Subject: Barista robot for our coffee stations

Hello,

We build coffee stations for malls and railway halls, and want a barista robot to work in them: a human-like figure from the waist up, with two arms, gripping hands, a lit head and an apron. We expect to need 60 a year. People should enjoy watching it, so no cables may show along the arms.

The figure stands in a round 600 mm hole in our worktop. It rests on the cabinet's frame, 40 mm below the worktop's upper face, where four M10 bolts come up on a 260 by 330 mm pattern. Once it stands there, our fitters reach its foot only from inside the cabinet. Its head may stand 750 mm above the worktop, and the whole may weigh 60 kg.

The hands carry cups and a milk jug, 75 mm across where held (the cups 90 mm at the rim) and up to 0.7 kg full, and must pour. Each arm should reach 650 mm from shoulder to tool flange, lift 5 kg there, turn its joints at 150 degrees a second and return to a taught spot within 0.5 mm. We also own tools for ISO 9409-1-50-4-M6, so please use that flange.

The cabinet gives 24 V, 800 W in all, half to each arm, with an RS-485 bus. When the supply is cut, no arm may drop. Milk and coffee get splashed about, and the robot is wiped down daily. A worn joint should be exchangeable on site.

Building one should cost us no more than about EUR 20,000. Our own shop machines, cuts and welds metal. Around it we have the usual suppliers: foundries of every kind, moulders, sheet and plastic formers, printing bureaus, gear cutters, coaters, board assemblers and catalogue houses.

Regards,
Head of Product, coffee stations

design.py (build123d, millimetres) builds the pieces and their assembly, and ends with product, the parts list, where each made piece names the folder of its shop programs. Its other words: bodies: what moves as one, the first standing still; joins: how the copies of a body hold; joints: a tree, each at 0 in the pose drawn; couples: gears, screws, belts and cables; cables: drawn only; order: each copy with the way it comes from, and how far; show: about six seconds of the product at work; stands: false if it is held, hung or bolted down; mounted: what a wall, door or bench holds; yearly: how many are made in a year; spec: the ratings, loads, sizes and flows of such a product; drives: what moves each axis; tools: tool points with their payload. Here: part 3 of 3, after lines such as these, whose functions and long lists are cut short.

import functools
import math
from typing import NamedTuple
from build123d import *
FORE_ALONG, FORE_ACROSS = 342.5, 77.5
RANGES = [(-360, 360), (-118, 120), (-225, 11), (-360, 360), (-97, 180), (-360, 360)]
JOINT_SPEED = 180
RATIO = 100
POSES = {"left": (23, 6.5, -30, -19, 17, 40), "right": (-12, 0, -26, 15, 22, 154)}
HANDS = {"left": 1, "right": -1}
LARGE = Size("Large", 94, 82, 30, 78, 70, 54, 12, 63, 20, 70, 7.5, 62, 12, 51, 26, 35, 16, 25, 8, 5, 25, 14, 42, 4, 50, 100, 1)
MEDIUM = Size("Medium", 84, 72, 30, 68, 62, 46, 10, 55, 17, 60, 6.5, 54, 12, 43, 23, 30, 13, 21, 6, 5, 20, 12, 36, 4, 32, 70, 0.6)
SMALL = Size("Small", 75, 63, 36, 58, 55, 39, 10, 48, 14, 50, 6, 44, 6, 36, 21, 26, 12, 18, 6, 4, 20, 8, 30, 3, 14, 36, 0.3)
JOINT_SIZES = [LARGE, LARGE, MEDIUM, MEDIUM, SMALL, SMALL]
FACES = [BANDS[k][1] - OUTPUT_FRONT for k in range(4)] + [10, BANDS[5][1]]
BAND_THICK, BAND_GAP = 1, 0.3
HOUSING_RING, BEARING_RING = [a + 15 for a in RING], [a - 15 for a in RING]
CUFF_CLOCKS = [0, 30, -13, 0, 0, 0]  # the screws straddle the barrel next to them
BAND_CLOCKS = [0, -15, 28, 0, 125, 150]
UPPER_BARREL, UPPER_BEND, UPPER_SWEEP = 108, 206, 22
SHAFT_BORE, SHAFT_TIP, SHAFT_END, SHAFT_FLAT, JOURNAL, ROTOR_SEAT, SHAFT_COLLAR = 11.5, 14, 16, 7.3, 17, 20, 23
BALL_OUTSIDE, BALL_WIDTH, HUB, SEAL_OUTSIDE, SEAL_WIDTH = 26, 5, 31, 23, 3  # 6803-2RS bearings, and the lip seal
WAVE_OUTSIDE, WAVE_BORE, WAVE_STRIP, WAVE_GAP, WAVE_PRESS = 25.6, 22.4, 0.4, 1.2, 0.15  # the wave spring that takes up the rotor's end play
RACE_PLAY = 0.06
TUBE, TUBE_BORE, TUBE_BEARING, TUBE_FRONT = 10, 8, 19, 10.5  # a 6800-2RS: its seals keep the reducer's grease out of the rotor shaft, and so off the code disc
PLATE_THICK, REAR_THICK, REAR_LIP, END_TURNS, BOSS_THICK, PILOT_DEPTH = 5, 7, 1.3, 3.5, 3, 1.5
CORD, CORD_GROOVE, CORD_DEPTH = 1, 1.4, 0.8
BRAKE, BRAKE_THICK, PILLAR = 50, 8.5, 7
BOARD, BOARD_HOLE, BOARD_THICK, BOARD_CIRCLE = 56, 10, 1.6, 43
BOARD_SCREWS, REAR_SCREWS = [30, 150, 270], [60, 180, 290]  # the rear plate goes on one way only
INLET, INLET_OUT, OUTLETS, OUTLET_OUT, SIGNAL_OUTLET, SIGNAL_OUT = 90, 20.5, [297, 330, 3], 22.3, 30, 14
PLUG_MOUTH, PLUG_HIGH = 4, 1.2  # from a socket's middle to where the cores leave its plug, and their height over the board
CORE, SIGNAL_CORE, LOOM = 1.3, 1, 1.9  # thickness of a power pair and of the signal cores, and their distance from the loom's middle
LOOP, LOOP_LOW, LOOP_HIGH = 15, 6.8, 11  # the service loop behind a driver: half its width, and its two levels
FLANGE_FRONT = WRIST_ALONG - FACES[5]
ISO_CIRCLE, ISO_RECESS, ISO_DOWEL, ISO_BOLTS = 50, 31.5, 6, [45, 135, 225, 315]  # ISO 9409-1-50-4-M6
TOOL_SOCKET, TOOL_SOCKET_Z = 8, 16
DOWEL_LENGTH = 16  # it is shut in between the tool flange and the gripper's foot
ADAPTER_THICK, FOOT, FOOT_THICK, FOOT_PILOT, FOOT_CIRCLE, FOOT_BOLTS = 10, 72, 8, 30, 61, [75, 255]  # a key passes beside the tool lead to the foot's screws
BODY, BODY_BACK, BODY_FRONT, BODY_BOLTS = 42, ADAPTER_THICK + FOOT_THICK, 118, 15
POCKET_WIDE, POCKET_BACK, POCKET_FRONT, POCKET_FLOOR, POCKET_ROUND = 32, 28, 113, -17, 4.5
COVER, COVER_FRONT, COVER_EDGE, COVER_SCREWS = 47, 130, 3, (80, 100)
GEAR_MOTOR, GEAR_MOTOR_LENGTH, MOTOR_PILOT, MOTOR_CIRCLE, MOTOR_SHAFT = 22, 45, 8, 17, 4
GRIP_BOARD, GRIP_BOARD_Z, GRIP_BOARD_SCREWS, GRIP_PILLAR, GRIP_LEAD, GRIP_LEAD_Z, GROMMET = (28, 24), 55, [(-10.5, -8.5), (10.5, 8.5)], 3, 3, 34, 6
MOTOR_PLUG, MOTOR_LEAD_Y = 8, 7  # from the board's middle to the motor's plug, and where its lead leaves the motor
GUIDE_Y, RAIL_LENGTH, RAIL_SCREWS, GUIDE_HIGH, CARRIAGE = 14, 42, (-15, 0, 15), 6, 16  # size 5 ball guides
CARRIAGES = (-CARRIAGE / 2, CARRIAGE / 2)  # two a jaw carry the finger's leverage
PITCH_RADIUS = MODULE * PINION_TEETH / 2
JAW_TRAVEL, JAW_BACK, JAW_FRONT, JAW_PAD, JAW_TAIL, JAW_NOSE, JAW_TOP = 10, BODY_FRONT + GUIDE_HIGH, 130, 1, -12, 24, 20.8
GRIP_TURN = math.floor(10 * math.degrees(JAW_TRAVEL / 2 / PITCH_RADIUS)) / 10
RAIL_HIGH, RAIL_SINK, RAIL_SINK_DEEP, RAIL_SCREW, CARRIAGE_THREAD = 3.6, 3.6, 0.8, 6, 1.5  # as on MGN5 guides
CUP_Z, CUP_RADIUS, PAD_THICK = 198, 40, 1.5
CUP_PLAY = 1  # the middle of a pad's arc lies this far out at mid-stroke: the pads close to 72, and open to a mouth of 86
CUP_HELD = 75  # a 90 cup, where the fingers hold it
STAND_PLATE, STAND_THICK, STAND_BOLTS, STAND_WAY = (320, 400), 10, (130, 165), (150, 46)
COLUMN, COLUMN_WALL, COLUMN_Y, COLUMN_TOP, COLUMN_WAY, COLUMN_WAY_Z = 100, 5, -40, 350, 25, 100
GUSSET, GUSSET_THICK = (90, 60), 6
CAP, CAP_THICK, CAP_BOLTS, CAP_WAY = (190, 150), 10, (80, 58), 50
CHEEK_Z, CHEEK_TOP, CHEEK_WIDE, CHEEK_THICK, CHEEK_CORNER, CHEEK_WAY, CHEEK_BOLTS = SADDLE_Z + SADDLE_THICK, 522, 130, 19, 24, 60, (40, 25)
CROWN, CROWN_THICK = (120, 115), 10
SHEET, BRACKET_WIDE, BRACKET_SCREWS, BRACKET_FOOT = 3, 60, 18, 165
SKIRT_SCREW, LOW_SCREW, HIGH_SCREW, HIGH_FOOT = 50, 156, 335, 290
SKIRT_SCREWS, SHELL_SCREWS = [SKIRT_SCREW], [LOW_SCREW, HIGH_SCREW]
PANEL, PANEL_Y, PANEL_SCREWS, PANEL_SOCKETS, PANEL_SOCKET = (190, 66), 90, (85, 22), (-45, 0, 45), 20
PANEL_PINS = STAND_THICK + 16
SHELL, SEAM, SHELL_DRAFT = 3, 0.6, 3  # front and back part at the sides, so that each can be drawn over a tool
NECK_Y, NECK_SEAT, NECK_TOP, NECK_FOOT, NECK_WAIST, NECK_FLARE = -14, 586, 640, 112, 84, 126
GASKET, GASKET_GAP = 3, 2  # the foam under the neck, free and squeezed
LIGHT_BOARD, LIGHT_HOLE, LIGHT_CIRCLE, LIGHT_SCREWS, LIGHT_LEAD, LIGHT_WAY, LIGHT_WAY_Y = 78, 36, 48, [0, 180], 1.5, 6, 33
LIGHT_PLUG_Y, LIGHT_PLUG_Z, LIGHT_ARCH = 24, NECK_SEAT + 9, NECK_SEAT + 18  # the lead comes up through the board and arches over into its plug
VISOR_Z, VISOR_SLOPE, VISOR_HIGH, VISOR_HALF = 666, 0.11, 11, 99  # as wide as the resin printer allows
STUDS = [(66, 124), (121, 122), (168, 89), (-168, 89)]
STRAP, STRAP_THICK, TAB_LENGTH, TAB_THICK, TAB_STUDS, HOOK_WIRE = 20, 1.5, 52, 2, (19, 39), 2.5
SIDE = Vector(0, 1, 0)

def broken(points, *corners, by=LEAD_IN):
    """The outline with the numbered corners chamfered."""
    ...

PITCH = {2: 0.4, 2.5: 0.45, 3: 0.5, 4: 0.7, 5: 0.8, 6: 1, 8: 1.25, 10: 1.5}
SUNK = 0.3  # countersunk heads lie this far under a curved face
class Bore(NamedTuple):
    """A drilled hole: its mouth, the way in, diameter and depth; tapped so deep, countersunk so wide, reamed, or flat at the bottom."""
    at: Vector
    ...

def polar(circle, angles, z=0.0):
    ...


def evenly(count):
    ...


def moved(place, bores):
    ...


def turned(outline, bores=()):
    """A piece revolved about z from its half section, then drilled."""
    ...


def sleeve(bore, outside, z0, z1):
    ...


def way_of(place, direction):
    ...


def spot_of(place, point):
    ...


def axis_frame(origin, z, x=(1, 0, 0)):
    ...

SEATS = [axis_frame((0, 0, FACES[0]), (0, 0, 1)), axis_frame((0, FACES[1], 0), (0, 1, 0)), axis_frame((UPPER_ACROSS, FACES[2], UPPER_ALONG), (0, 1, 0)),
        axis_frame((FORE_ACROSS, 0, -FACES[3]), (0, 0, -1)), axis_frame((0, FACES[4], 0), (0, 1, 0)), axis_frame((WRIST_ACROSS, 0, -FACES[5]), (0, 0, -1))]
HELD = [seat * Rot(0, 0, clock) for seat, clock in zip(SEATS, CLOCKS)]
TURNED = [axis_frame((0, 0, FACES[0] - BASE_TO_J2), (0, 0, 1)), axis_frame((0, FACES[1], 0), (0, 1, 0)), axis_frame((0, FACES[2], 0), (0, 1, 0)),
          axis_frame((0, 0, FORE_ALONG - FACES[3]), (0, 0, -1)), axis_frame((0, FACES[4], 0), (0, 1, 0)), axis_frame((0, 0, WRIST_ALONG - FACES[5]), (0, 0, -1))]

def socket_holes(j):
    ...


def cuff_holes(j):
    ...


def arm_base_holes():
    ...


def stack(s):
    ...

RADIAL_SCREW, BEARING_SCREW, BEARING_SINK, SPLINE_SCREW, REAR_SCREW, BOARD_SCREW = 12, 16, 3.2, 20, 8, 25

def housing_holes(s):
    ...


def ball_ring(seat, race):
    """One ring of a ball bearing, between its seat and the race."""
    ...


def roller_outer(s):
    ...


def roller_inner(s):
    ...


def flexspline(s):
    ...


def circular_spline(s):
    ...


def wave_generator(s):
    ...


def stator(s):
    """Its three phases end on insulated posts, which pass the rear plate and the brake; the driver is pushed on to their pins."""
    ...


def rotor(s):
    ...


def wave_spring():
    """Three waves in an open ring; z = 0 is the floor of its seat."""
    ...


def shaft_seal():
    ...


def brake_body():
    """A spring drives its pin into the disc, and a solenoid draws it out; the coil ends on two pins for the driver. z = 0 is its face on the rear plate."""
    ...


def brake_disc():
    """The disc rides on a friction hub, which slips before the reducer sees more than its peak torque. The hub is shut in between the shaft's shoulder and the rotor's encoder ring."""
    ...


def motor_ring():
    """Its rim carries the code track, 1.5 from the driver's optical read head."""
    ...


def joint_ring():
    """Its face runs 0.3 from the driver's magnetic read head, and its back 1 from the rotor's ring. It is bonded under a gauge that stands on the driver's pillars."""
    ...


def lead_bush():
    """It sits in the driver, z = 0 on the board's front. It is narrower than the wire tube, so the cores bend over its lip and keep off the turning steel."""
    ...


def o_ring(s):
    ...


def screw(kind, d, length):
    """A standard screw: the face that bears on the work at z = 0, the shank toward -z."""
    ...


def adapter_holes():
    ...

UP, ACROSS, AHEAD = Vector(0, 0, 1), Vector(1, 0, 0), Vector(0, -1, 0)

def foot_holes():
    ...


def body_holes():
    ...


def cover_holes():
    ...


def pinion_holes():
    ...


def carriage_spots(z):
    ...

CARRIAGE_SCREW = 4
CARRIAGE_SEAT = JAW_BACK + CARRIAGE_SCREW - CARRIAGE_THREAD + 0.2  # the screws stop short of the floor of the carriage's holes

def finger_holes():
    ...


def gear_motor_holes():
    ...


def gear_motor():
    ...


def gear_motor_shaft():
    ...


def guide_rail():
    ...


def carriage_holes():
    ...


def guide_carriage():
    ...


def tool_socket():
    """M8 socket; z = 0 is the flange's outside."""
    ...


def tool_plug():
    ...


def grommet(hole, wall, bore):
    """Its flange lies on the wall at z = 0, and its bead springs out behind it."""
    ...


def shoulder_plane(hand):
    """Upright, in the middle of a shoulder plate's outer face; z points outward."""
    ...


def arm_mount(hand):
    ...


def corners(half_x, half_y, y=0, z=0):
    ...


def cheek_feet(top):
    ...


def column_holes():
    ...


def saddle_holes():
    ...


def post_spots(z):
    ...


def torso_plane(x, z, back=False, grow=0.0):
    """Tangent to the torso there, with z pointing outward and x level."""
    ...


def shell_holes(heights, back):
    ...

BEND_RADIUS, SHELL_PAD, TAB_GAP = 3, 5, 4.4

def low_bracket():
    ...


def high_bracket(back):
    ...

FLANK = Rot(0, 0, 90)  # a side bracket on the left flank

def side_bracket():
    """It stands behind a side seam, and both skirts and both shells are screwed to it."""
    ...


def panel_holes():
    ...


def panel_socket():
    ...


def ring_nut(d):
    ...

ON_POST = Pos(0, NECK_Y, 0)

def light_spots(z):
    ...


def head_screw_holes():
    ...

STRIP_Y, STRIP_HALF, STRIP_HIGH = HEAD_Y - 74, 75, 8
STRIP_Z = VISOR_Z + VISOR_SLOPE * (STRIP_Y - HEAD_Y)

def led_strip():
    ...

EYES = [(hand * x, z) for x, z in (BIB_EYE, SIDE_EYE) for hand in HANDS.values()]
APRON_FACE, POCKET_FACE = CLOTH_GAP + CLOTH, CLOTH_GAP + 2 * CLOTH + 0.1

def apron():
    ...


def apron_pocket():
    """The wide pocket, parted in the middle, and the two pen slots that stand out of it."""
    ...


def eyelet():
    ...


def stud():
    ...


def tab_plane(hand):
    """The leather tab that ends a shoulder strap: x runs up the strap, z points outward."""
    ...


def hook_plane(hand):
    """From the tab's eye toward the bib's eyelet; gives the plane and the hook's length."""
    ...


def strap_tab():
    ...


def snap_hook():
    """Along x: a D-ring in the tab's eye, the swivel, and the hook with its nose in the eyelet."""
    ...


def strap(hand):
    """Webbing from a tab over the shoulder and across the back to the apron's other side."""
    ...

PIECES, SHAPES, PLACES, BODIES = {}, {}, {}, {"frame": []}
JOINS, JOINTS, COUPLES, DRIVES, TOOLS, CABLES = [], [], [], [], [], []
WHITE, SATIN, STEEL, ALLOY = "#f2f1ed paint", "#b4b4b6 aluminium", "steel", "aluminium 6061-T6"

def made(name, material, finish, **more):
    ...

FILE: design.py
def bought(name, what, shape, **more):
    PIECES[name], SHAPES[name] = {"bought": what, **more}, shape
    return name


def threads(bores):
    return [{"male": False, "d": b.d, "pitch": PITCH[b.d], "from": xyz(b.at), "to": xyz(b.at + b.way * b.tapped)} for b in bores]


def fine_thread(male, d, z0, z1):
    return [{"male": male, "d": d, "pitch": 1, "from": [0, 0, z0], "to": [0, 0, z1]}]


def xyz(v):
    return [round(c, 5) for c in v]


def put(name, place=Location(), body="frame"):
    """Adds a copy of a piece, and gives the copy's name."""
    PLACES.setdefault(name, []).append(place)
    copy = f"{name}-{len(PLACES[name])}"
    BODIES.setdefault(body, []).append(copy)
    return copy


def copies(name):
    shape = SHAPES[name]()
    return [place * shape for place in PLACES[name]]


def step(what, way=None, travel=20, **more):
    what = [what] if isinstance(what, str) else list(what)
    return {"put": what, **({"from": xyz(way), "travel": round(travel)} if way is not None else {}), **more}


SCREW_NAMES = {"ISO4762": "Cap screw", "ISO10642": "Countersunk screw", "ISO7380": "Button screw", "ISO4026": "Set screw", "TAPPING": "Tapping screw", "LOW": "Rail screw"}


def screws(kind, d, length, place, bores, body="frame", under=0.0, white=False):
    """A screw in each hole, its head so far under the mouth; gives the steps that drive them. Metric screws get thread-locker, which also seals the holes that go through; those in the ABS shells go in dry, and their rubber pads lock them."""
    size = f"{'' if kind == 'TAPPING' else 'M'}{d}x{length}"
    name = f"{'White screw' if white else SCREW_NAMES[kind]} {size}"
    bought(name, f"{kind} {size}", functools.partial(screw, kind, d, length), finish=WHITE if white else "blackened steel")
    if kind == "LOW":
        PIECES[name].update(bought=f"low-head precision screw {size}, head 3 x 0.6", material="steel", grams=0.2, threads=[{"male": True, "d": d, "pitch": PITCH[d], "from": [0, 0, 0], "to": [0, 0, -length]}])
    ways = {}
    for b in moved(place, bores):
        ways.setdefault(tuple(round(c, 4) for c in b.way), []).append(put(name, Plane(b.at + b.way * under, z_dir=-b.way).location, body))
    return [step(names, -Vector(way), length + max(under, 0) + 4) for way, names in ways.items()]


def seats(spots, way):
    return [Bore(p, Vector(way), 0, 0) for p in spots]


def lead(d, finish, route, bend=None):
    """A cable along straight runs (body, point), rounded at each corner."""
    bend, points = bend or 3.2 * d, [p for _, p in route]
    ways = [(b - a).normalized() for a, b in zip(points, points[1:])]
    through_points = [[route[0][0], xyz(points[0]), xyz(ways[0])]]
    for (body, p), before, after in zip(route[1:], ways, ways[1:]):
        reach = bend * math.tan(math.radians(before.get_angle(after)) / 2)
        through_points += [[body, xyz(p - before * reach), xyz(before)]] + [[body, xyz(p + after * reach), xyz(after)]] * (reach > 0.2)
    CABLES.append({"d": d, "finish": finish, "through": through_points + [[route[-1][0], xyz(points[-1]), xyz(ways[-1])]]})


def within(body, place, *points):
    return [(body, spot_of(place, p)) for p in points]


def alongside(route, offset):
    """The way of a core that starts at that offset from a loom's route, and stays beside it round every corner."""
    ways = [(b - a).normalized() for (_, a), (_, b) in zip(route, route[1:])]
    core = [(route[0][0], route[0][1] + offset)]
    for (body, p), before, after in zip(route[1:], ways, ways[1:]):
        mitre = -offset.dot(after) / (1 + before.dot(after))
        core.append((body, p + offset + before * mitre))
        offset += (before + after) * mitre
    return core + [(route[-1][0], route[-1][1] + offset)]


for name in ("Shoulder", "Upper arm", "Elbow", "Forearm", "Wrist"):
    made(name, "aluminium A356", WHITE)
made("Arm base", ALLOY, WHITE)
for name in ("Large band", "Medium band", "Wrist band", "Tool band"):
    made(name, "aluminium 5052-H32", SATIN)
for name in ("Tool flange", "Adapter", "Shoulder plate", "Saddle", "Top plate", "Head post", "Gripper body"):
    made(name, ALLOY, SATIN)
for name in ("Gripper foot", "Finger"):
    made(name, ALLOY, WHITE)
for name in ("Pinion", "Rack"):
    made(name, "steel C45", "blackened steel")
for name in ("Driver board", "Gripper board", "Light board"):
    made(name, "FR4", "green plastic")
for name in ("Base plate", "Column", "Gusset", "Column cap"):
    made(name, "mild steel S235", "dark grey paint")
for name in ("Low bracket", "Front bracket", "Rear bracket", "Side bracket", "Socket panel"):
    made(name, "galvanised steel DX51D", "zinc steel")
for name in ("Skirt", "Front shell", "Rear shell", "Waist strip"):
    made(name, "ABS", "#f2f1ed plastic")
for name in ("Left front fairing", "Left rear fairing", "Right front fairing", "Right rear fairing", "Collar", "Head tray", "Head cap", "Gripper cover", "Wrist cap"):
    made(name, "PA12", WHITE)
for name in ("Collar trim", "Chest trim"):
    made(name, "PA12", "black paint")
made("Seam strip", "PA12", "#f2f1ed plastic")
made("Neck gasket", "foam", "#ecebe6 plastic")
made("Neck", "resin", "#5fd2f5 plastic")
made("Visor", "resin", "#1f6fe0 plastic")
made("Finger pad", "rubber EPDM", "#ecebe6 plastic")
made("Worktop ring", "rubber EPDM", "black rubber")

GRAMS = {"Large": (145, 170, 46, 100, 85, 280, 105), "Medium": (100, 100, 33, 65, 58, 185, 58), "Small": (88, 72, 22, 40, 40, 98, 24)}
WATTS = {"Large": "200 W 0.7", "Medium": "130 W 0.45", "Small": "70 W 0.22"}
BRAKE_NAMES = {"Large": "Brake", "Medium": "Medium brake", "Small": "Small brake"}
for s in (LARGE, MEDIUM, SMALL):
    for part in ("housing", "bearing plate", "rear plate", "output flange"):
        made(f"{s.name} {part}", ALLOY, SATIN)
    made(f"{s.name} rotor shaft", "steel C45", STEEL)
    made(f"{s.name} wire tube", "stainless steel 304", "stainless steel")
    roller, gear = f"sealed crossed-roller bearing {s.bearing} x {s.bearing_width}", f"strain wave reducer size {s.reducer}, {RATIO}:1"
    motor = f"frameless motor {s.spline + 2} x {s.stack}, 24 V {WATTS[s.name]} Nm, with three pin terminals"
    units = [("output bearing outer ring", roller, roller_outer, STEEL), ("output bearing inner ring", roller, roller_inner, STEEL), ("flexspline", gear, flexspline, STEEL), ("circular spline", gear, circular_spline, "blackened steel"),
             ("wave generator", gear, wave_generator, STEEL), ("stator", motor, stator, "copper"), ("rotor", motor, rotor, "dark grey paint")]
    for (part, what, shape, finish), grams in zip(units, GRAMS[s.name]):
        bought(f"{s.name} {part}", what, functools.partial(shape, s), finish=finish, material="steel", grams=grams)
    brake = f"spring-applied pin brake 24 V 5 W with two pin terminals, slip hub {s.slip} Nm"
    bought(f"{BRAKE_NAMES[s.name]} body", brake, brake_body, material="steel", finish="zinc steel", grams=88)
    bought(f"{BRAKE_NAMES[s.name]} disc", brake, brake_disc, material="steel", finish="dark grey paint", grams=14)
    bought(f"{s.name} O-ring", f"ORING {s.spline - 2}x{CORD}", functools.partial(o_ring, s), material="rubber NBR")
for name, number, bore, race, outside in (("Shaft bearing", 6803, JOURNAL, 19.9, BALL_OUTSIDE), ("Tube bearing", 6800, TUBE, 12.9, TUBE_BEARING)):
    what = f"sealed ball bearing {number}-2RS C3"  # the press fit takes up part of the clearance
    bought(f"{name} inner ring", what, functools.partial(ball_ring, bore, race), material="steel", finish=STEEL)
    bought(f"{name} outer ring", what, functools.partial(ball_ring, outside, race + RACE_PLAY), material="steel", finish=STEEL)
bought("Shaft seal", "lip seal G 17 x 23 x 3", shaft_seal, material="rubber NBR", finish="black rubber", grams=1.5)
bought("Wave spring", "bearing wave spring for a 26 seat, 2.4 high when free, 40 N", wave_spring, material="spring steel", finish=STEEL, grams=0.3, flexible=True)
bought("Motor encoder ring", "reflective absolute code disc 37 x 14 on an aluminium hub", motor_ring, material="aluminium", finish=SATIN, grams=8)
bought("Joint encoder ring", "nonius magnet disc 29 x 10, 32 and 31 pole pairs", joint_ring, material="steel", finish="dark grey plastic", grams=7)
bought("Lead bush", "open snap bush 7.4 x 10", lead_bush, material="PA6", finish="black plastic", grams=0.2, flexible=True)
bought("Board pillar", "spacer 3.2 x 5 x 7", functools.partial(turned, sleeve(3.2, 5, -PILLAR, 0)), material="brass", finish="brass", grams=0.7)
bought("Gripper board pillar", "spacer 2.2 x 4 x 3", functools.partial(turned, sleeve(2.2, 4, -GRIP_PILLAR, 0)), material="brass", finish="brass", grams=0.2)
bought("Dowel", f"ISO2338 {ISO_DOWEL}x{DOWEL_LENGTH}", functools.partial(turned, broken(sleeve(0, ISO_DOWEL, 0, DOWEL_LENGTH), 1, 2)))
bought("Gripper motor", "gear motor 22 mm with encoder, 24 V 10 W 1 Nm", gear_motor, material="steel", finish="zinc steel", grams=80, threads=threads(gear_motor_holes()))
bought("Gripper motor shaft", "gear motor 22 mm with encoder, 24 V 10 W 1 Nm", gear_motor_shaft, material="steel", finish=STEEL, grams=3)
bought("Guide rail", "miniature ball guide size 5, 42 long, with two carriages", guide_rail, material="steel", finish=STEEL, grams=5)
bought("Guide carriage", "miniature ball guide size 5, 42 long, with two carriages", guide_carriage, material="steel", finish=STEEL, grams=5, threads=threads(carriage_holes()))
bought("Tool socket", "keyed M8 socket, 4 poles", tool_socket, material="brass", finish="nickel", grams=7, threads=fine_thread(True, TOOL_SOCKET, 2, 7))
bought("Tool plug", "keyed M8 plug with coupling nut, 4 poles", tool_plug, material="PA6", finish="black plastic", grams=4, threads=fine_thread(False, TOOL_SOCKET, 2.5, 7.6))
bought("Grommet", "strain-relief grommet 3 x 6, moulded on its lead", functools.partial(grommet, GROMMET, COVER / 2 + POCKET_FLOOR, GRIP_LEAD + 0.05), material="rubber EPDM", finish="black rubber", grams=0.3)
bought("Column grommet", "open grommet 20 x 25", functools.partial(grommet, COLUMN_WAY, COLUMN_WALL, COLUMN_WAY - 5), material="rubber EPDM", finish="black rubber", grams=2)
bought("Shell pad", "rubber washer 3.2 x 10 x 5", functools.partial(turned, sleeve(3.2, 10, 0, SHELL_PAD)), material="rubber EPDM", finish="black rubber", grams=0.3)

bought("Base socket", "keyed panel socket M20, 2 poles of 25 A and 3 signal poles", panel_socket, material="brass", finish="nickel", grams=32, threads=fine_thread(True, PANEL_SOCKET, 0, -10))
bought("Socket nut", "lock nut M20x1", functools.partial(ring_nut, PANEL_SOCKET), material="brass", finish="nickel", grams=9, threads=fine_thread(False, PANEL_SOCKET, 0, -4))
bought("Visor LED strip", "blue LED strip 24 V 2 W, 150 long", led_strip, material="PC", finish="#7fe3ff plastic", grams=3)
bought("Eyelet", "brass eyelet 10", eyelet, material="brass", finish="nickel", grams=1)
bought("Stud", "cap rivet 8", stud, material="brass", finish="brass", grams=0.6)
bought("Apron", "canvas bib apron with pocket", apron, material="fabric", finish="#141c26 fabric", grams=100)
bought("Apron pocket", "canvas bib apron with pocket", apron_pocket, material="fabric", finish="#141c26 fabric", grams=9)
HARNESS = "cross-back apron strap 20 mm with leather tab and snap hook"
bought("Left strap", HARNESS, functools.partial(strap, 1), material="fabric", finish="#141a22 fabric", grams=15)
bought("Right strap", HARNESS, functools.partial(strap, -1), material="fabric", finish="#141a22 fabric", grams=15)
bought("Strap tab", HARNESS, strap_tab, material="leather", finish="#3d2620 leather", grams=2)
bought("Snap hook", HARNESS, snap_hook, material="zinc", finish="nickel", grams=6)


def driver_place(s, held):
    return held * Pos(0, 0, stack(s).board) * Rot(0, 180, 0)


def cartridge(name, s, held, output, parent, child, tool):
    """Builds one joint aside, with its drive; gives the steps."""
    z, out, spinning = stack(s), way_of(held, UP), f"{name} rotor"
    part = lambda what, place, body: put(f"{s.name} {what}", place, body)
    at = lambda place, height: place * Pos(0, 0, height)
    rings = lambda kind, height, place, inner, outer: (put(f"{kind} inner ring", at(place, height), inner), put(f"{kind} outer ring", at(place, height), outer))
    housing, flange = part("housing", held, parent), put("Tool flange", output, child) if tool else part("output flange", output, child)
    flex, tube, wave = part("flexspline", output, child), part("wire tube", output, child), part("wave generator", held, spinning)
    plate, axle, rear = part("bearing plate", held, parent), part("rotor shaft", held, spinning), part("rear plate", held, parent)
    coil, magnets = part("stator", held, parent), part("rotor", held, spinning)
    seal, cord = put("Shaft seal", at(held, z.plate), parent), part("O-ring", at(held, z.plate - PLATE_THICK / 2), parent)
    front_bearing = rings("Shaft bearing", z.bearing - BALL_WIDTH, held, spinning, parent)
    rear_bearing = rings("Shaft bearing", z.rotor_end - 1 - BALL_WIDTH, held, spinning, parent)
    preload = put("Wave spring", at(held, z.rotor_end - 1 - BALL_WIDTH - WAVE_GAP), parent)
    tube_bearing = rings("Tube bearing", z.plate + 6.5, held, child, spinning)
    brake = put(f"{BRAKE_NAMES[s.name]} body", at(held, z.brake), parent), put(f"{BRAKE_NAMES[s.name]} disc", at(held, z.brake), spinning)
    fast_ring, slow_ring = put("Motor encoder ring", at(held, z.rings), spinning), put("Joint encoder ring", at(output, z.rings), child)
    pillars = [put("Board pillar", held * Pos(p), parent) for p in polar(BOARD_CIRCLE, BOARD_SCREWS, z.brake - BRAKE_THICK)]
    board, bush = put("Driver board", driver_place(s, held), parent), put("Lead bush", driver_place(s, held), parent)
    # The front bearing locates the rotor: pressed on the shaft and bonded into its plate, it takes the wave generator's thrust both ways. The wave spring only preloads the rear one.
    JOINS.extend([[coil, housing, "glue"], [magnets, axle, "glue"], [wave, axle, "glue"], [tube, flange, "glue"], [fast_ring, axle, "glue"], [slow_ring, tube, "glue"], [seal, plate, "press"], [bush, board, "snap"],
                  [front_bearing[0], axle, "press"], [front_bearing[1], plate, "glue"], [rear_bearing[0], axle, "press"], [tube_bearing[1], wave, "press"], [tube_bearing[0], tube, "glue"]])
    JOINTS.append({"name": spinning, "type": "hinge", "on": parent, "moves": spinning, "at": xyz(spot_of(held, UP * z.stator)), "axis": xyz(out)})
    COUPLES.append({"follows": spinning, "drive": name, "ratio": -RATIO, "between": [wave, flex], "unit": True})
    DRIVES.append({"joint": name, "by": [coil, magnets], "rated": s.rated, "peak": s.peak, "speed": JOINT_SPEED, "brake": True})
    # All three ball bearings are pressed on the bench, with the shaft's far end or the wave generator's back on the anvil; from then on every seat is a slip fit.
    rotor_set = [step(axle), step(front_bearing, out), step(magnets, -out, 50), step(rear_bearing, -out, 45)]
    inner_set = [step(plate), step(cord, in_place="opened"),  # the O-ring is stretched over the plate
                 step(seal, out), {"group": f"{name} shaft", "steps": rotor_set}, step(f"@{name} shaft", -out, 30),
                 {"group": f"{name} generator", "steps": [step(wave), step(tube_bearing, out)]}, step(f"@{name} generator", out)]
    return [step(housing), step([part("output bearing outer ring", held, parent), part("output bearing inner ring", output, child)], out),
            *screws("ISO4762", 3, BEARING_SCREW, held, seats(polar(s.bearing_circle, BEARING_RING), -UP), parent, BEARING_SINK),
            step(flange, out, 35), step(flex, -out, 80), *screws("ISO4762", s.boss_screw, s.boss_screw_length, output, seats(polar(s.boss_circle, evenly(s.boss_screws), z.boss - BOSS_THICK), UP), child),
            step(tube, out, 130), step(part("circular spline", held, parent), -out, 70), {"group": f"{name} input", "steps": inner_set}, step(f"@{name} input", -out, 80),
            *screws("ISO4762", 3, SPLINE_SCREW, held, seats(polar(s.spline_circle, evenly(s.spline_screws), z.plate - PLATE_THICK), UP), parent),
            step(coil, -out, 50), step(preload, -out, 45), step(rear, -out, 45),
            *screws("ISO10642", 3, REAR_SCREW, held, housing_holes(s)[-3:], parent, 0.1),
            step(brake, -out, 30), step(fast_ring, -out), step(slow_ring, -out), step(pillars, -out), step(board, -out), step(bush, -out),
            *screws("ISO4762", 3, BOARD_SCREW, held, seats(polar(BOARD_CIRCLE, BOARD_SCREWS, z.board - BOARD_THICK), UP), parent)]


def gripper(side, place, body):
    """Builds a gripper aside and puts it on the tool flange; gives the steps."""
    out, up, across = (way_of(place, v) for v in (UP, SIDE, ACROSS))
    here = lambda name, at=Location(), on=body: put(name, place * at, on)
    spinning, holes = f"{side} pinion", body_holes()
    motor, pinion = (here("Gripper motor"), here("Gripper motor shaft", on=spinning)), here("Pinion", on=spinning)
    board_at = axis_frame((0, POCKET_FLOOR + GRIP_PILLAR, GRIP_BOARD_Z), SIDE)
    pillars = [here("Gripper board pillar", board_at * Pos(x, y)) for x, y in GRIP_BOARD_SCREWS]
    block = here("Gripper body")
    aside = [step(block), step(motor, path=[xyz(out * -18), xyz(up * 40)]), *screws("ISO10642", 3, 8, place, holes[5:7], body, 0.1),
             step(pinion, out), *screws("ISO4026", 3, 4, place, pinion_holes(), spinning, -0.5), step(pillars, up, 45), step(here("Gripper board", board_at), up, 45),
             *screws("ISO4762", 2, 8, place * board_at, seats([Vector(x, y, BOARD_THICK) for x, y in GRIP_BOARD_SCREWS], -UP), body)]
    JOINTS.append({"name": f"{side} grip", "type": "hinge", "on": body, "moves": spinning, "at": xyz(spot_of(place, UP * POCKET_FRONT)), "axis": xyz(-out), "range": [-GRIP_TURN, GRIP_TURN]})
    DRIVES.append({"joint": f"{side} grip", "by": list(motor), "rated": 1, "peak": 1, "speed": 240})  # its board limits the motor to its rated current: 83 N a jaw
    racks, fingers = [], []
    for k, half in enumerate((Location(), Rot(0, 0, 180))):
        jaw, guide = f"{side} jaw {k + 1}", half * Pos(0, GUIDE_Y, BODY_FRONT)
        rack, finger = here("Rack", half, jaw), here("Finger", half, jaw)
        pad = here("Finger pad", half * axis_frame((CUP_PLAY, 0, CUP_Z), -SIDE), jaw)
        aside += [step(here("Guide rail", guide), out), *screws("LOW", 2, RAIL_SCREW, place * guide, seats([Vector(x, 0, RAIL_HIGH - RAIL_SINK_DEEP) for x in RAIL_SCREWS], -UP), body),
                  *(step(here("Guide carriage", guide * Pos(x, 0, 0), jaw), way_of(place * half, ACROSS), 45) for x in CARRIAGES)]
        racks += [step(rack, out), *screws("ISO4762", 2, CARRIAGE_SCREW, place * half, seats(carriage_spots(CARRIAGE_SEAT), -UP), jaw)]
        fingers += [step(finger, out), *screws("ISO10642", 3, 20, place * half, finger_holes(), jaw, white=True), step(pad, way_of(place * half, -ACROSS))]
        JOINS.append([pad, finger, "glue"])
        JOINTS.append({"name": jaw, "type": "slide", "on": body, "moves": jaw, "at": xyz(spot_of(place * guide, UP * 2.4)), "axis": xyz(way_of(place * half, ACROSS)), "range": [-JAW_TRAVEL / 2, JAW_TRAVEL / 2]})
        COUPLES.append({"follows": jaw, "drive": f"{side} grip", "ratio": round(math.radians(PITCH_RADIUS), 5), "between": [rack, pinion]})
    cover, bush = here("Gripper cover"), here("Grommet", axis_frame((0, -COVER / 2, GRIP_LEAD_Z), SIDE))
    aside += [step(bush, -up), step(here("Gripper foot"), -out), *screws("ISO10642", 3, 14, place, foot_holes()[4:], body, 0.1),
              step(cover, out, 120), *screws("ISO10642", 3, 6, place, cover_holes(), body, white=True), *racks, *fingers]
    socket_z = TOOL_SOCKET_Z - FLANGE_FRONT
    socket_at = axis_frame((0, -SMALL.skin / 2, socket_z), -SIDE)
    socket, plug, dowel, flange = here("Tool socket", socket_at), here("Tool plug", socket_at), here("Dowel", Pos(ISO_CIRCLE / 2, 0, ADAPTER_THICK - 0.3 - DOWEL_LENGTH)), f"Tool flange-{len(PLACES['Tool flange'])}"
    JOINS.extend([[socket, flange, "glue"], [bush, block, "snap"]])
    level, low = POCKET_FLOOR + GRIP_PILLAR + BOARD_THICK + 2.2, -SMALL.skin / 2 - 34
    lead(GRIP_LEAD, "black rubber", within(body, place, (0, -SMALL.skin / 2 - 17, socket_z), (0, low, socket_z), (0, low, GRIP_LEAD_Z), (0, level + 4, GRIP_LEAD_Z), (0, level + 4, GRIP_BOARD_Z - 9)))
    plug_z = GRIP_BOARD_Z + MOTOR_PLUG  # the motor's flat lead rises from an upright plug, clear of the motor's back
    lead(SIGNAL_CORE, "red plastic", within(body, place, (0, level + 2, plug_z), (0, MOTOR_LEAD_Y, plug_z), (0, MOTOR_LEAD_Y, POCKET_FRONT - GEAR_MOTOR_LENGTH)))
    TOOLS.append({"on": flange, "at": xyz(place.position), "payload_kg": 5})
    return [step(socket, -up), step(dowel, out), step(here("Adapter"), out), *screws("ISO4762", 6, 10, place, adapter_holes()[:4], body, 6.5),
            {"group": f"{side} gripper", "steps": aside}, step(f"@{side} gripper", out), *screws("ISO4762", 4, 10, place, foot_holes()[:2], body, 4.4), step(plug, -up)]


LINK_NAMES = ["Arm base", "Shoulder", "Upper arm", "Elbow", "Forearm", "Wrist"]
BAND_NAMES = ["Large band", "Large band", "Medium band", "Medium band", "Wrist band", "Tool band"]
LOOM_Z = [stack(s).board - BOARD_THICK - (LOOP_LOW if j == 4 else LOOP_HIGH) for j, s in enumerate(JOINT_SIZES)]
# The loom's way through each link, from the wire tube behind it toward the next driver. The forearm holds the slack that finds no room behind J5.
LEAD_WAYS = [[(0, 0, -40), (0, 0, -4), (0, 30, 14), (0, 32, FACES[0] + LOOM_Z[0])],
             [(0, 0, -96), (0, FACES[1] + LOOM_Z[1] + 11, -52)],
             [(0, 102, 0), (0, 100, UPPER_BARREL), (0, 4, UPPER_BARREL), (0, 4, 196), (27, FACES[2] + LOOM_Z[2] + 6, 238)],
             [(0, 92, 0), (FORE_ACROSS, 85, -FACES[3] - LOOM_Z[3])],
             [(0, 0, 164), (18, 0, 161), (18, 18, 158), (-18, 18, 154), (-18, -18, 150), (18, -18, 146), (18, 0, 143), (0, 0, 141), (0, -62, 100), (-8, FACES[4] + LOOM_Z[4], 52)],
             [(0, 33.5, 0), (32, 29.5, -FACES[5] - LOOM_Z[5] - 10)]]
STRANDS = [(CORE, "red plastic", angle, OUTLET_OUT, lane) for angle, lane in zip(OUTLETS, (215, 305, 35))] + [(SIGNAL_CORE, "grey plastic", SIGNAL_OUTLET, SIGNAL_OUT, 125)]


def over_driver(x, y, high):
    return Vector(x, y, BOARD_THICK + high)


def service_loop(j):
    """Slack enough to plug a cartridge in while it hangs 25 mm in front of its seat; it coils up behind the driver as the cartridge goes home."""
    fall = (LOOP_HIGH - LOOP_LOW) / 3
    coil = [(LOOP, LOOP - 4, LOOP_HIGH), (LOOP, -LOOP, LOOP_HIGH), (-LOOP, -LOOP, LOOP_HIGH - fall), (-LOOP, LOOP, LOOP_LOW + fall)] if j != 4 else []
    turn = [(LOOP + 2, LOOP + 6 * (j == 4), LOOP_LOW), (LOOP + 2, -LOOP, LOOP_LOW), (0, -LOOP, LOOP_LOW), (0, 1, LOOP_LOW)]
    return [over_driver(*p) for p in coil + turn]


def from_outlet(angle, out, lane):
    """A core's way from its plug over the driver to its lane in the bush."""
    reach = out - PLUG_MOUTH
    spots = [(reach, PLUG_HIGH), (reach - 2.5, PLUG_HIGH), (reach - 8, 3.6)] if reach > 12 else [(reach, 3.6)]
    return [Vector(r, 0, BOARD_THICK + high).rotate(Axis.Z, angle) for r, high in spots] + polar(2 * LOOM, [lane], BOARD_THICK + 3.6)


def loom(starts, route, body, driver):
    """Three power pairs and the signal cores lie loose side by side. Each comes by its own start, follows the route, and ends in the inlet plug of that driver."""
    cores = [alongside(route, start[-1][1] - route[0][1]) for start in starts]
    lanes = sorted(range(len(cores)), key=lambda k: spot_of(driver.inverse(), cores[k][-1][1]).X)
    for k, (start, core, (d, finish, *_)) in enumerate(zip(starts, cores, STRANDS)):
        x, mouth = 4 * lanes.index(k) - 6, INLET_OUT - PLUG_MOUTH
        lead(d, finish, start[:-1] + core + within(body, driver, over_driver(x, mouth - 3, PLUG_HIGH), over_driver(x, mouth, PLUG_HIGH)))


def arm(side):
    """One arm, joint by joint; gives the steps up to its shoulder, and those after it."""
    hand, stages = HANDS[side], []
    frame, body = arm_mount(hand), "frame"
    stage = [step(put("Arm base", frame), way_of(frame, UP)), *screws("ISO4762", 5, 20, frame, arm_base_holes()[:5])]
    x = PANEL_SOCKETS[1 + hand]
    route = within(body, Location(), (x, PANEL_Y, PANEL_PINS), (x, PANEL_Y, 60), (hand * 5, 40, COLUMN_WAY_Z - 2), (hand * 5, COLUMN_Y, COLUMN_WAY_Z - 2), (hand * 5, COLUMN_Y, 400))
    starts = [[(body, route[0][1] + p)] for p in polar(2 * LOOM, [strand[-1] for strand in STRANDS])]
    for j, (s, angle, (low, high)) in enumerate(zip(JOINT_SIZES, POSES[side], RANGES)):
        name, child, held = f"{side} J{j + 1}", f"{side} {(LINK_NAMES + ['Tool'])[j + 1].lower()}", frame * HELD[j]
        spun = frame * SEATS[j] * Rot(0, 0, angle + (-90 * hand if j == 0 else 0) + 180 * (j == 0))
        out, driver = way_of(held, UP), driver_place(s, held)
        # The range is the axis's own; the controller also keeps each arm off the torso and off the other arm.
        JOINTS.append({"name": name, "type": "hinge", "on": body, "moves": child, "at": xyz(held.position), "axis": xyz(out), "range": [low - angle, high - angle]})
        loom(starts, route + within(body, frame, *LEAD_WAYS[j]) + within(body, driver, *service_loop(j)), body, driver)
        starts = [within(body, driver, *from_outlet(*strand[2:])) for strand in STRANDS]
        route = within(body, driver, over_driver(0, 0, 3.6)) + within(child, held, (0, 0, 0))
        stage += [{"group": name, "steps": cartridge(name, s, held, spun * Rot(0, 0, CUFF_CLOCKS[j]), body, child, j == 5)}, step(f"@{name}", out, 110),
                  *screws("ISO10642", s.link_screw, RADIAL_SCREW, held, socket_holes(j)[:6], body, SUNK)]
        frame = spun * TURNED[j].inverse()
        turning = [step(put(LINK_NAMES[j + 1], frame, child), out, 32), *screws("ISO10642", s.link_screw, RADIAL_SCREW, spun, cuff_holes(j), child, SUNK, white=j == 4)] if j < 5 else []
        halves = [held * Rot(0, 0, BAND_CLOCKS[j] + half) for half in (0, 180)]
        moves = [ACROSS * 130, UP * 150] if j == 2 else [ACROSS * 50]  # at J3 a half passes between upper arm and elbow
        banding = [step(put(BAND_NAMES[j], at, body), path=[xyz(way_of(at, move)) for move in moves]) for at in halves] + screws("ISO7380", 2.5, 5, held, socket_holes(j)[6:], body, -BAND_THICK)
        stage += banding + turning if j == 4 else turning + banding
        if j == 0:
            stages, stage = stage, []
        body = child
    slack = [(0, 0, TOOL_SOCKET_Z - 1), (0, 9, TOOL_SOCKET_Z), (-9, 9, TOOL_SOCKET_Z), (-9, -6, TOOL_SOCKET_Z), (0, -6, TOOL_SOCKET_Z), (0, 12 - SMALL.skin / 2, TOOL_SOCKET_Z)]
    lead(SIGNAL_CORE, "grey plastic", starts[-1][:-1] + route + within(body, spun, *slack))
    cap = put("Wrist cap", PLACES["Wrist"][-1], f"{side} wrist")
    JOINS.append([cap, f"Wrist-{len(PLACES['Wrist'])}", "glue"])
    stage.append(step(cap, way_of(PLACES["Wrist"][-1], SIDE)))
    return stages, stage + gripper(side, spun * Pos(0, 0, FLANGE_FRONT), body)


def stand():
    plate, column, cap = put("Base plate"), put("Column"), put("Column cap")
    ribs = {put("Gusset", Pos(0, COLUMN_Y) * Rot(0, 0, a) * Pos(COLUMN / 2, y + GUSSET_THICK / 2, STAND_THICK) * Rot(90, 0, 0)): a for a in (0, 180) for y in (-32, 32)}
    JOINS.extend([[column, plate, "weld"], [cap, column, "weld"], *([rib, other, "weld"] for rib in ribs for other in (plate, column))])  # MIG fillets; their beads are left off
    top = [step(put("Top plate")), step(put("Head post", ON_POST), UP), *screws("ISO4762", 4, 20, Location(), seats(post_spots(CHEEK_TOP), UP))]
    yoke = [step(put("Saddle")), step([put("Shoulder plate", shoulder_plane(hand)) for hand in HANDS.values()], UP), *screws("ISO4762", 8, 20, Location(), saddle_holes()[8:], under=9),
            {"group": "post", "steps": top}, step("@post", UP), *screws("ISO4762", 6, 20, Location(), seats([p + UP * CROWN_THICK for p in cheek_feet(1)], -UP))]
    faces = [axis_frame(b.at, -UP) for b in panel_holes()[4:]]
    sockets = [step(put("Socket panel")), step([put("Base socket", at) for at in faces], -UP), step([put("Socket nut", at * Pos(0, 0, -SHEET)) for at in faces], UP, 15)]
    guard = put("Column grommet", axis_frame(column_holes()[-1].at, -SIDE))
    JOINS.append([guard, column, "snap"])
    order = [step(plate), step(column, UP), step(ribs, UP), step(cap, UP), step(guard, SIDE), {"group": "yoke", "steps": yoke}, step("@yoke", UP),
             *screws("ISO4762", 8, 25, Location(), seats(corners(*CAP_BOLTS, COLUMN_Y, CHEEK_Z), -UP)), {"group": "sockets", "steps": sockets}, step("@sockets", UP), *screws("ISO4762", 5, 10, Location(), panel_holes()[:4])]
    for at in (Location(), Rot(0, 0, 180)):
        order += [step(put("Low bracket", at), UP), *screws("ISO4762", 5, 10, at, low_bracket()[2][:2]),
                  step(put("Side bracket", at * FLANK), way_of(at, ACROSS), 40), *screws("ISO4762", 5, 10, at * FLANK, side_bracket()[2][:2])]
    for name, back in (("Front bracket", False), ("Rear bracket", True)):
        order += [step(put(name), SIDE * (1 if back else -1)), *screws("ISO4762", 5, 8, Location(), high_bracket(back)[2][:2])]
    return order


def body_work():
    shells, order = {True: put("Rear shell"), False: put("Front shell")}, []
    for back in shells:
        for b in moved(Rot(0, 0, 180 * back), shell_holes(SKIRT_SCREWS, False)) + shell_holes(SHELL_SCREWS, back):
            pad = put("Shell pad", Plane(b.at + b.way * SHELL, z_dir=b.way).location)
            middle = f"Low bracket-{1 + back}" if b.at.Z < HIGH_FOOT else f"{'Rear' if back else 'Front'} bracket-1"
            JOINS.append([pad, f"Side bracket-{1 + (b.at.X < 0)}" if abs(b.at.X) > BRACKET_WIDE else middle, "glue"])
            order.append(step(pad, -b.way))
    for back, half in shells.items():
        way, at = SIDE * (1 if back else -1), Rot(0, 0, 180 * back)
        skirt, waist, ring = put("Skirt", at), put("Waist strip", at), put("Worktop ring", at)
        seams = {put("Seam strip", Rot(0, 0, angle)): way_of(Rot(0, 0, angle), -ACROSS) for angle in (0, 180) if back}
        JOINS.extend([[waist, skirt, "glue"], [ring, skirt, "glue"], *([strip, half, "glue"] for strip in seams)])
        closing = [{"group": half, "steps": [step(half), *(step(strip, inward) for strip, inward in seams.items())]}, step(f"@{half}", way, 260)] if seams else [step(half, way, 260)]
        # The skirts go on first, so that the shells come off while the robot stands in the worktop.
        order += [{"group": skirt, "steps": [step(skirt), step(waist, -way, 260), step(ring, way, 260)]}, step(f"@{skirt}", way, 260),
                  *screws("ISO10642", 3, 10, at, shell_holes(SKIRT_SCREWS, False), under=0.15, white=True),
                  *closing, *screws("ISO10642", 3, 10, Location(), shell_holes(SHELL_SCREWS, back), under=0.15, white=True)]
    for side, hand in HANDS.items():
        for back in (True, False):
            half, along = put(f"{side.title()} {'rear' if back else 'front'} fairing"), way_of(arm_mount(hand), UP)
            JOINS.append([half, shells[back], "glue"])
            order.append(step(half, path=[xyz(along * 14), xyz(way_of(arm_mount(hand), SIDE) * (-70 * hand if back else 70 * hand))]))
    collar, rim, stem, cap, visor, tray = put("Collar"), put("Collar trim"), put("Chest trim"), put("Head cap"), put("Visor"), put("Head tray")
    strip = put("Visor LED strip", Pos(0, STRIP_Y, STRIP_Z))
    JOINS.extend([[rim, collar, "glue"], [stem, shells[False], "glue"], [visor, cap, "glue"], [strip, tray, "glue"]])
    order += [step(stem, AHEAD), step(collar, UP, 90), step(rim, UP, 200), step(put("Light board", Pos(0, NECK_Y, NECK_SEAT + 1.5)), UP, 60),
              *screws("TAPPING", 2.9, 9.5, Location(), seats(light_spots(NECK_SEAT + 1.5 + BOARD_THICK), -UP)),
              step(put("Neck gasket", ON_POST * Pos(0, 0, NECK_SEAT - GASKET_GAP)), UP, 70), step(put("Neck", ON_POST), UP, 70),
              step(tray, UP), *screws("ISO4762", 4, 12, Location(), seats(post_spots(NECK_TOP + 4), -UP)), step(strip, UP),
              {"group": "head cap", "steps": [step(cap), step(visor, Vector(0, -1, -VISOR_SLOPE).normalized())]}, step("@head cap", UP, 50),
              *screws("TAPPING", 2.9, 9.5, Location(), head_screw_holes())]
    x, rise, fall = PANEL_SOCKETS[1], NECK_Y + LIGHT_WAY_Y + 1, NECK_Y + LIGHT_PLUG_Y
    for core, finish in ((-1, "red plastic"), (1, "black plastic")):
        to_strip = [(x, PANEL_Y - 3, PANEL_PINS), (x, PANEL_Y - 3, 70), (0, 40, COLUMN_WAY_Z + 5), (0, COLUMN_Y + 12, COLUMN_WAY_Z + 5), (0, COLUMN_Y + 12, 400), (0, NECK_Y, 490),
                    (0, NECK_Y, NECK_TOP + 32), (0, STRIP_Y - 4, NECK_TOP + 32), (0, STRIP_Y - 4, STRIP_Z + 4)]
        to_ring = [(x, PANEL_Y + 3, PANEL_PINS), (x, PANEL_Y + 3, 90), (-40, 50, 180), (-40, 50, 420), (0, NECK_Y + 45, 540), (0, rise, 566),
                   (0, rise, LIGHT_ARCH), (0, fall, LIGHT_ARCH), (0, fall, LIGHT_PLUG_Z)]
        for way in (to_strip, to_ring):
            lead(LIGHT_LEAD, finish, within("frame", Pos(core * (LIGHT_LEAD / 2 + 0.2), 0, 0), *way))
    return order, shells[True]


def dress(shell):
    bib, pocket = put("Apron"), put("Apron pocket")
    sewing = [step([bib, pocket])]
    JOINS.append([pocket, bib, "sew"])
    for name, spots in (("Eyelet", EYES), ("Stud", STUDS)):
        for x, z in spots:
            on_pocket = name == "Stud"
            plane = torso_plane(x, z, grow=POCKET_FACE if on_pocket else APRON_FACE)
            copy = put(name, plane.location)
            JOINS.append([copy, pocket if on_pocket else bib, "crimp"])
            sewing.append(step(copy, plane.z_dir))
    order = [{"group": "apron", "steps": sewing}, step("@apron", AHEAD, 200)]
    for side, hand in HANDS.items():
        plane = tab_plane(hand)
        webbing, tab, hook = put(f"{side.title()} strap"), put("Strap tab", plane.location), put("Snap hook", hook_plane(hand)[0].location)
        studs = [put("Stud", plane.location * Pos(x, 0, TAB_THICK)) for x in TAB_STUDS]
        # A strap is knotted into the apron's side eyelet, and only lies over the shoulder and the back
        JOINS.extend([[webbing, bib, "sew"], [tab, webbing, "sew"], [webbing, shell, "tie"], *([s, tab, "crimp"] for s in studs)])
        order += [step(webbing, in_place="tied"), step([tab, hook], plane.z_dir), step(studs, plane.z_dir)]
    return order


def posed(angles):
    return {f"{side} J{j + 1}": angle for side in HANDS for j, angle in enumerate(angles[side])}


def grips(*opened):
    return {f"{side} grip": share * GRIP_TURN for side, share in zip(HANDS, opened)}


FETCH = {"left": (8, -16, -32, -100, 18, 81), "right": (-11, -21, -30, 113, 7, -100)}
MEET = {"left": (2, 12, -28, -31, 2, 29), "right": (5, 10, -18, 81, -15, -74)}
SERVE = {"left": (8, 11, -60, -104, 21, 83), "right": FETCH["right"]}
REST, POUR, HOLD = {side: [0] * 6 for side in HANDS}, 70, (CUP_HELD - 2 * (CUP_RADIUS + CUP_PLAY)) / JAW_TRAVEL

ORDER = stand()
ARMS = [arm(side) for side in HANDS]
CLOSING, BACK = body_work()
ORDER += ARMS[0][0] + ARMS[1][0] + CLOSING + dress(BACK) + ARMS[0][1] + ARMS[1][1]

if __name__ == "__main__":
    assembly = Compound(children=[
        *copies("Shoulder"),  # Shoulder
        *copies("Upper arm"),  # Upper arm
        *copies("Elbow"),  # Elbow
        *copies("Forearm"),  # Forearm
        *copies("Wrist"),  # Wrist
        *copies("Arm base"),  # Arm base
        *copies("Large band"),  # Large band
        *copies("Medium band"),  # Medium band
        *copies("Wrist band"),  # Wrist band
        *copies("Tool band"),  # Tool band
        *copies("Tool flange"),  # Tool flange
        *copies("Adapter"),  # Adapter
        *copies("Shoulder plate"),  # Shoulder plate
        *copies("Saddle"),  # Saddle
        *copies("Top plate"),  # Top plate
        *copies("Head post"),  # Head post
        *copies("Gripper body"),  # Gripper body
        *copies("Gripper foot"),  # Gripper foot
        *copies("Finger"),  # Finger
        *copies("Pinion"),  # Pinion
        *copies("Rack"),  # Rack
        *copies("Driver board"),  # Driver board
        *copies("Gripper board"),  # Gripper board
        *copies("Light board"),  # Light board
        *copies("Base plate"),  # Base plate
        *copies("Column"),  # Column
        *copies("Gusset"),  # Gusset
        *copies("Column cap"),  # Column cap
        *copies("Low bracket"),  # Low bracket
        *copies("Front bracket"),  # Front bracket
        *copies("Rear bracket"),  # Rear bracket
        *copies("Side bracket"),  # Side bracket
        *copies("Socket panel"),  # Socket panel
        *copies("Skirt"),  # Skirt
        *copies("Front shell"),  # Front shell
        *copies("Rear shell"),  # Rear shell
        *copies("Waist strip"),  # Waist strip
        *copies("Seam strip"),  # Seam strip
        *copies("Left front fairing"),  # Left front fairing
        *copies("Left rear fairing"),  # Left rear fairing
        *copies("Right front fairing"),  # Right front fairing
        *copies("Right rear fairing"),  # Right rear fairing
        *copies("Collar"),  # Collar
        *copies("Head tray"),  # Head tray
        *copies("Head cap"),  # Head cap
        *copies("Gripper cover"),  # Gripper cover
        *copies("Wrist cap"),  # Wrist cap
        *copies("Collar trim"),  # Collar trim
        *copies("Chest trim"),  # Chest trim
        *copies("Neck gasket"),  # Neck gasket
        *copies("Neck"),  # Neck
        *copies("Visor"),  # Visor
        *copies("Finger pad"),  # Finger pad
        *copies("Worktop ring"),  # Worktop ring
        *copies("Large housing"),  # Large housing
        *copies("Large bearing plate"),  # Large bearing plate
        *copies("Large rear plate"),  # Large rear plate
        *copies("Large output flange"),  # Large output flange
        *copies("Large rotor shaft"),  # Large rotor shaft
        *copies("Large wire tube"),  # Large wire tube
        *copies("Large output bearing outer ring"),  # Large output bearing outer ring
        *copies("Large output bearing inner ring"),  # Large output bearing inner ring
        *copies("Large flexspline"),  # Large flexspline
        *copies("Large circular spline"),  # Large circular spline
        *copies("Large wave generator"),  # Large wave generator
        *copies("Large stator"),  # Large stator
        *copies("Large rotor"),  # Large rotor
        *copies("Large O-ring"),  # Large O-ring
        *copies("Medium housing"),  # Medium housing
        *copies("Medium bearing plate"),  # Medium bearing plate
        *copies("Medium rear plate"),  # Medium rear plate
        *copies("Medium output flange"),  # Medium output flange
        *copies("Medium rotor shaft"),  # Medium rotor shaft
        *copies("Medium wire tube"),  # Medium wire tube
        *copies("Medium output bearing outer ring"),  # Medium output bearing outer ring
        *copies("Medium output bearing inner ring"),  # Medium output bearing inner ring
        *copies("Medium flexspline"),  # Medium flexspline
        *copies("Medium circular spline"),  # Medium circular spline
        *copies("Medium wave generator"),  # Medium wave generator
        *copies("Medium stator"),  # Medium stator
        *copies("Medium rotor"),  # Medium rotor
        *copies("Medium O-ring"),  # Medium O-ring
        *copies("Small housing"),  # Small housing
        *copies("Small bearing plate"),  # Small bearing plate
        *copies("Small rear plate"),  # Small rear plate
        *copies("Small output flange"),  # Small output flange
        *copies("Small rotor shaft"),  # Small rotor shaft
        *copies("Small wire tube"),  # Small wire tube
        *copies("Small output bearing outer ring"),  # Small output bearing outer ring
        *copies("Small output bearing inner ring"),  # Small output bearing inner ring
        *copies("Small flexspline"),  # Small flexspline
        *copies("Small circular spline"),  # Small circular spline
        *copies("Small wave generator"),  # Small wave generator
        *copies("Small stator"),  # Small stator
        *copies("Small rotor"),  # Small rotor
        *copies("Small O-ring"),  # Small O-ring
        *copies("Shaft bearing inner ring"),  # Shaft bearing inner ring
        *copies("Shaft bearing outer ring"),  # Shaft bearing outer ring
        *copies("Tube bearing inner ring"),  # Tube bearing inner ring
        *copies("Tube bearing outer ring"),  # Tube bearing outer ring
        *copies("Shaft seal"),  # Shaft seal
        *copies("Wave spring"),  # Wave spring
        *copies("Brake body"),  # Brake body
        *copies("Brake disc"),  # Brake disc
        *copies("Medium brake body"),  # Medium brake body
        *copies("Medium brake disc"),  # Medium brake disc
        *copies("Small brake body"),  # Small brake body
        *copies("Small brake disc"),  # Small brake disc
        *copies("Motor encoder ring"),  # Motor encoder ring
        *copies("Joint encoder ring"),  # Joint encoder ring
        *copies("Lead bush"),  # Lead bush
        *copies("Board pillar"),  # Board pillar
        *copies("Gripper board pillar"),  # Gripper board pillar
        *copies("Dowel"),  # Dowel
        *copies("Gripper motor"),  # Gripper motor
        *copies("Gripper motor shaft"),  # Gripper motor shaft
        *copies("Guide rail"),  # Guide rail
        *copies("Guide carriage"),  # Guide carriage
        *copies("Tool socket"),  # Tool socket
        *copies("Tool plug"),  # Tool plug
        *copies("Grommet"),  # Grommet
        *copies("Column grommet"),  # Column grommet
        *copies("Shell pad"),  # Shell pad
        *copies("Base socket"),  # Base socket
        *copies("Socket nut"),  # Socket nut
        *copies("Visor LED strip"),  # Visor LED strip
        *copies("Eyelet"),  # Eyelet
        *copies("Stud"),  # Stud
        *copies("Apron"),  # Apron
        *copies("Apron pocket"),  # Apron pocket
        *copies("Left strap"),  # Left strap
        *copies("Right strap"),  # Right strap
        *copies("Strap tab"),  # Strap tab
        *copies("Snap hook"),  # Snap hook
        *copies("Cap screw M4x20"),  # Cap screw M4x20
        *copies("Cap screw M8x20"),  # Cap screw M8x20
        *copies("Cap screw M6x20"),  # Cap screw M6x20
        *copies("Cap screw M8x25"),  # Cap screw M8x25
        *copies("Cap screw M5x10"),  # Cap screw M5x10
        *copies("Cap screw M5x8"),  # Cap screw M5x8
        *copies("Cap screw M5x20"),  # Cap screw M5x20
        *copies("Cap screw M3x16"),  # Cap screw M3x16
        *copies("Cap screw M5x25"),  # Cap screw M5x25
        *copies("Cap screw M3x20"),  # Cap screw M3x20
        *copies("Countersunk screw M3x8"),  # Countersunk screw M3x8
        *copies("Cap screw M3x25"),  # Cap screw M3x25
        *copies("Countersunk screw M4x12"),  # Countersunk screw M4x12
        *copies("Button screw M2.5x5"),  # Button screw M2.5x5
        *copies("Countersunk screw M3x12"),  # Countersunk screw M3x12
        *copies("White screw M3x12"),  # White screw M3x12
        *copies("Set screw M3x4"),  # Set screw M3x4
        *copies("Cap screw M2x8"),  # Cap screw M2x8
        *copies("Rail screw M2x6"),  # Rail screw M2x6
        *copies("Cap screw M2x4"),  # Cap screw M2x4
        *copies("White screw M3x20"),  # White screw M3x20
        *copies("Countersunk screw M3x14"),  # Countersunk screw M3x14
        *copies("White screw M3x6"),  # White screw M3x6
        *copies("Cap screw M6x10"),  # Cap screw M6x10
        *copies("Cap screw M4x10"),  # Cap screw M4x10
        *copies("White screw M3x10"),  # White screw M3x10
        *copies("Tapping screw 2.9x9.5"),  # Tapping screw 2.9x9.5
        *copies("Cap screw M4x12"),  # Cap screw M4x12
    ])

product = {
    "name": "Dual-arm coffee barista robot",
    "yearly": 60,

    "pieces": PIECES,
    "bodies": BODIES,
    "joins": JOINS,
    "joints": JOINTS,
    "couples": COUPLES,
    "drives": DRIVES,
    "tools": TOOLS,
    # Rails: all are 24 V safety extra-low voltage from the station's cabinet, which holds the mains side, its earth, the control boxes and a fuse for each rail.
    #   left and right arm, 8 A each at work; a control box gives 16.5 A at most (400 W) and shares it out among the joints. Base socket, column, then driver to driver through the wire tubes.
    #     A loom is three loose power pairs of fine-stranded 0.5 mm2 FEP wire and three signal cores (RS-485 and RUN), with no sheath, so that a joint's turn only lays them into a long helix.
    #     Three 6.5 A contacts a pole carry 19.5 A. A loom's near end passes the wire tube and the bush as crimped contacts, which then click into three 2-way housings and the signal one;
    #     the one keyed 10-way plug at its far end is mated in front of the next seat. The tool lead and the light board's cores are threaded before their housings go on too.
    #     Each driver sits on the three pins of its motor (20 A sockets; 16 A at peak torque on the large ones) and the two of its brake (24 V 0.2 A). It reads the rotor's code disc optically and the joint's
    #     nonius disc magnetically, and keeps the count of whole turns in flash, while the brake holds the joint. It watches the rail and its bridge's heat, and limits the time spent over rated torque.
    #     J6's driver feeds the tool socket through a 0.75 A self-resetting fuse; the tool plug's lead (24 V 0.5 A, RS-485) feeds the gripper board, which drives the gear motor and reads its encoder.
    #     Braking energy goes back up the loom to the control box's 27 V shunt chopper, which lies on the arm's side of the relay; each driver has a 26 V suppressor besides.
    #   lights, 0.2 A (1 A fuse): a red and a black core each from the base socket to the visor's LED strip and to the light board in the neck.
    # Stop: the button on either control box opens one two-channel safety relay. Its first contacts have both arms ramp to rest; 0.5 s later its delayed contacts cut both arm rails and both RUN cores.
    #   Without RUN each gate driver sleeps and each brake coil is opened by a switch of its own, whatever the rail or the firmware does. If power fails at speed, the brakes' hubs slip at 100, 60 and 30 N m at the joint.
    "cables": CABLES,
    "order": ORDER,
    "show": [{"move": {**posed(FETCH), **grips(1, 1)}, "seconds": 1.3}, {"move": grips(HOLD, HOLD), "seconds": 0.4}, {"move": posed(MEET), "seconds": 1.3},
             {"move": {"right J6": MEET["right"][5] + POUR}, "seconds": 0.8}, {"move": {"right J6": MEET["right"][5]}, "seconds": 0.6},
             {"move": posed(SERVE), "seconds": 1.3}, {"move": grips(1, 1), "seconds": 0.4}, {"move": {**posed(REST), **grips(0, 0)}, "seconds": 1.2}],
    "stands": False,
    "mounted": ["Base plate-1"],
    "spec": {"grams": 52000, "volts": 24, "watts": 800},  # two arms of 12.2 kg; grippers, stand and shells are an estimate
}
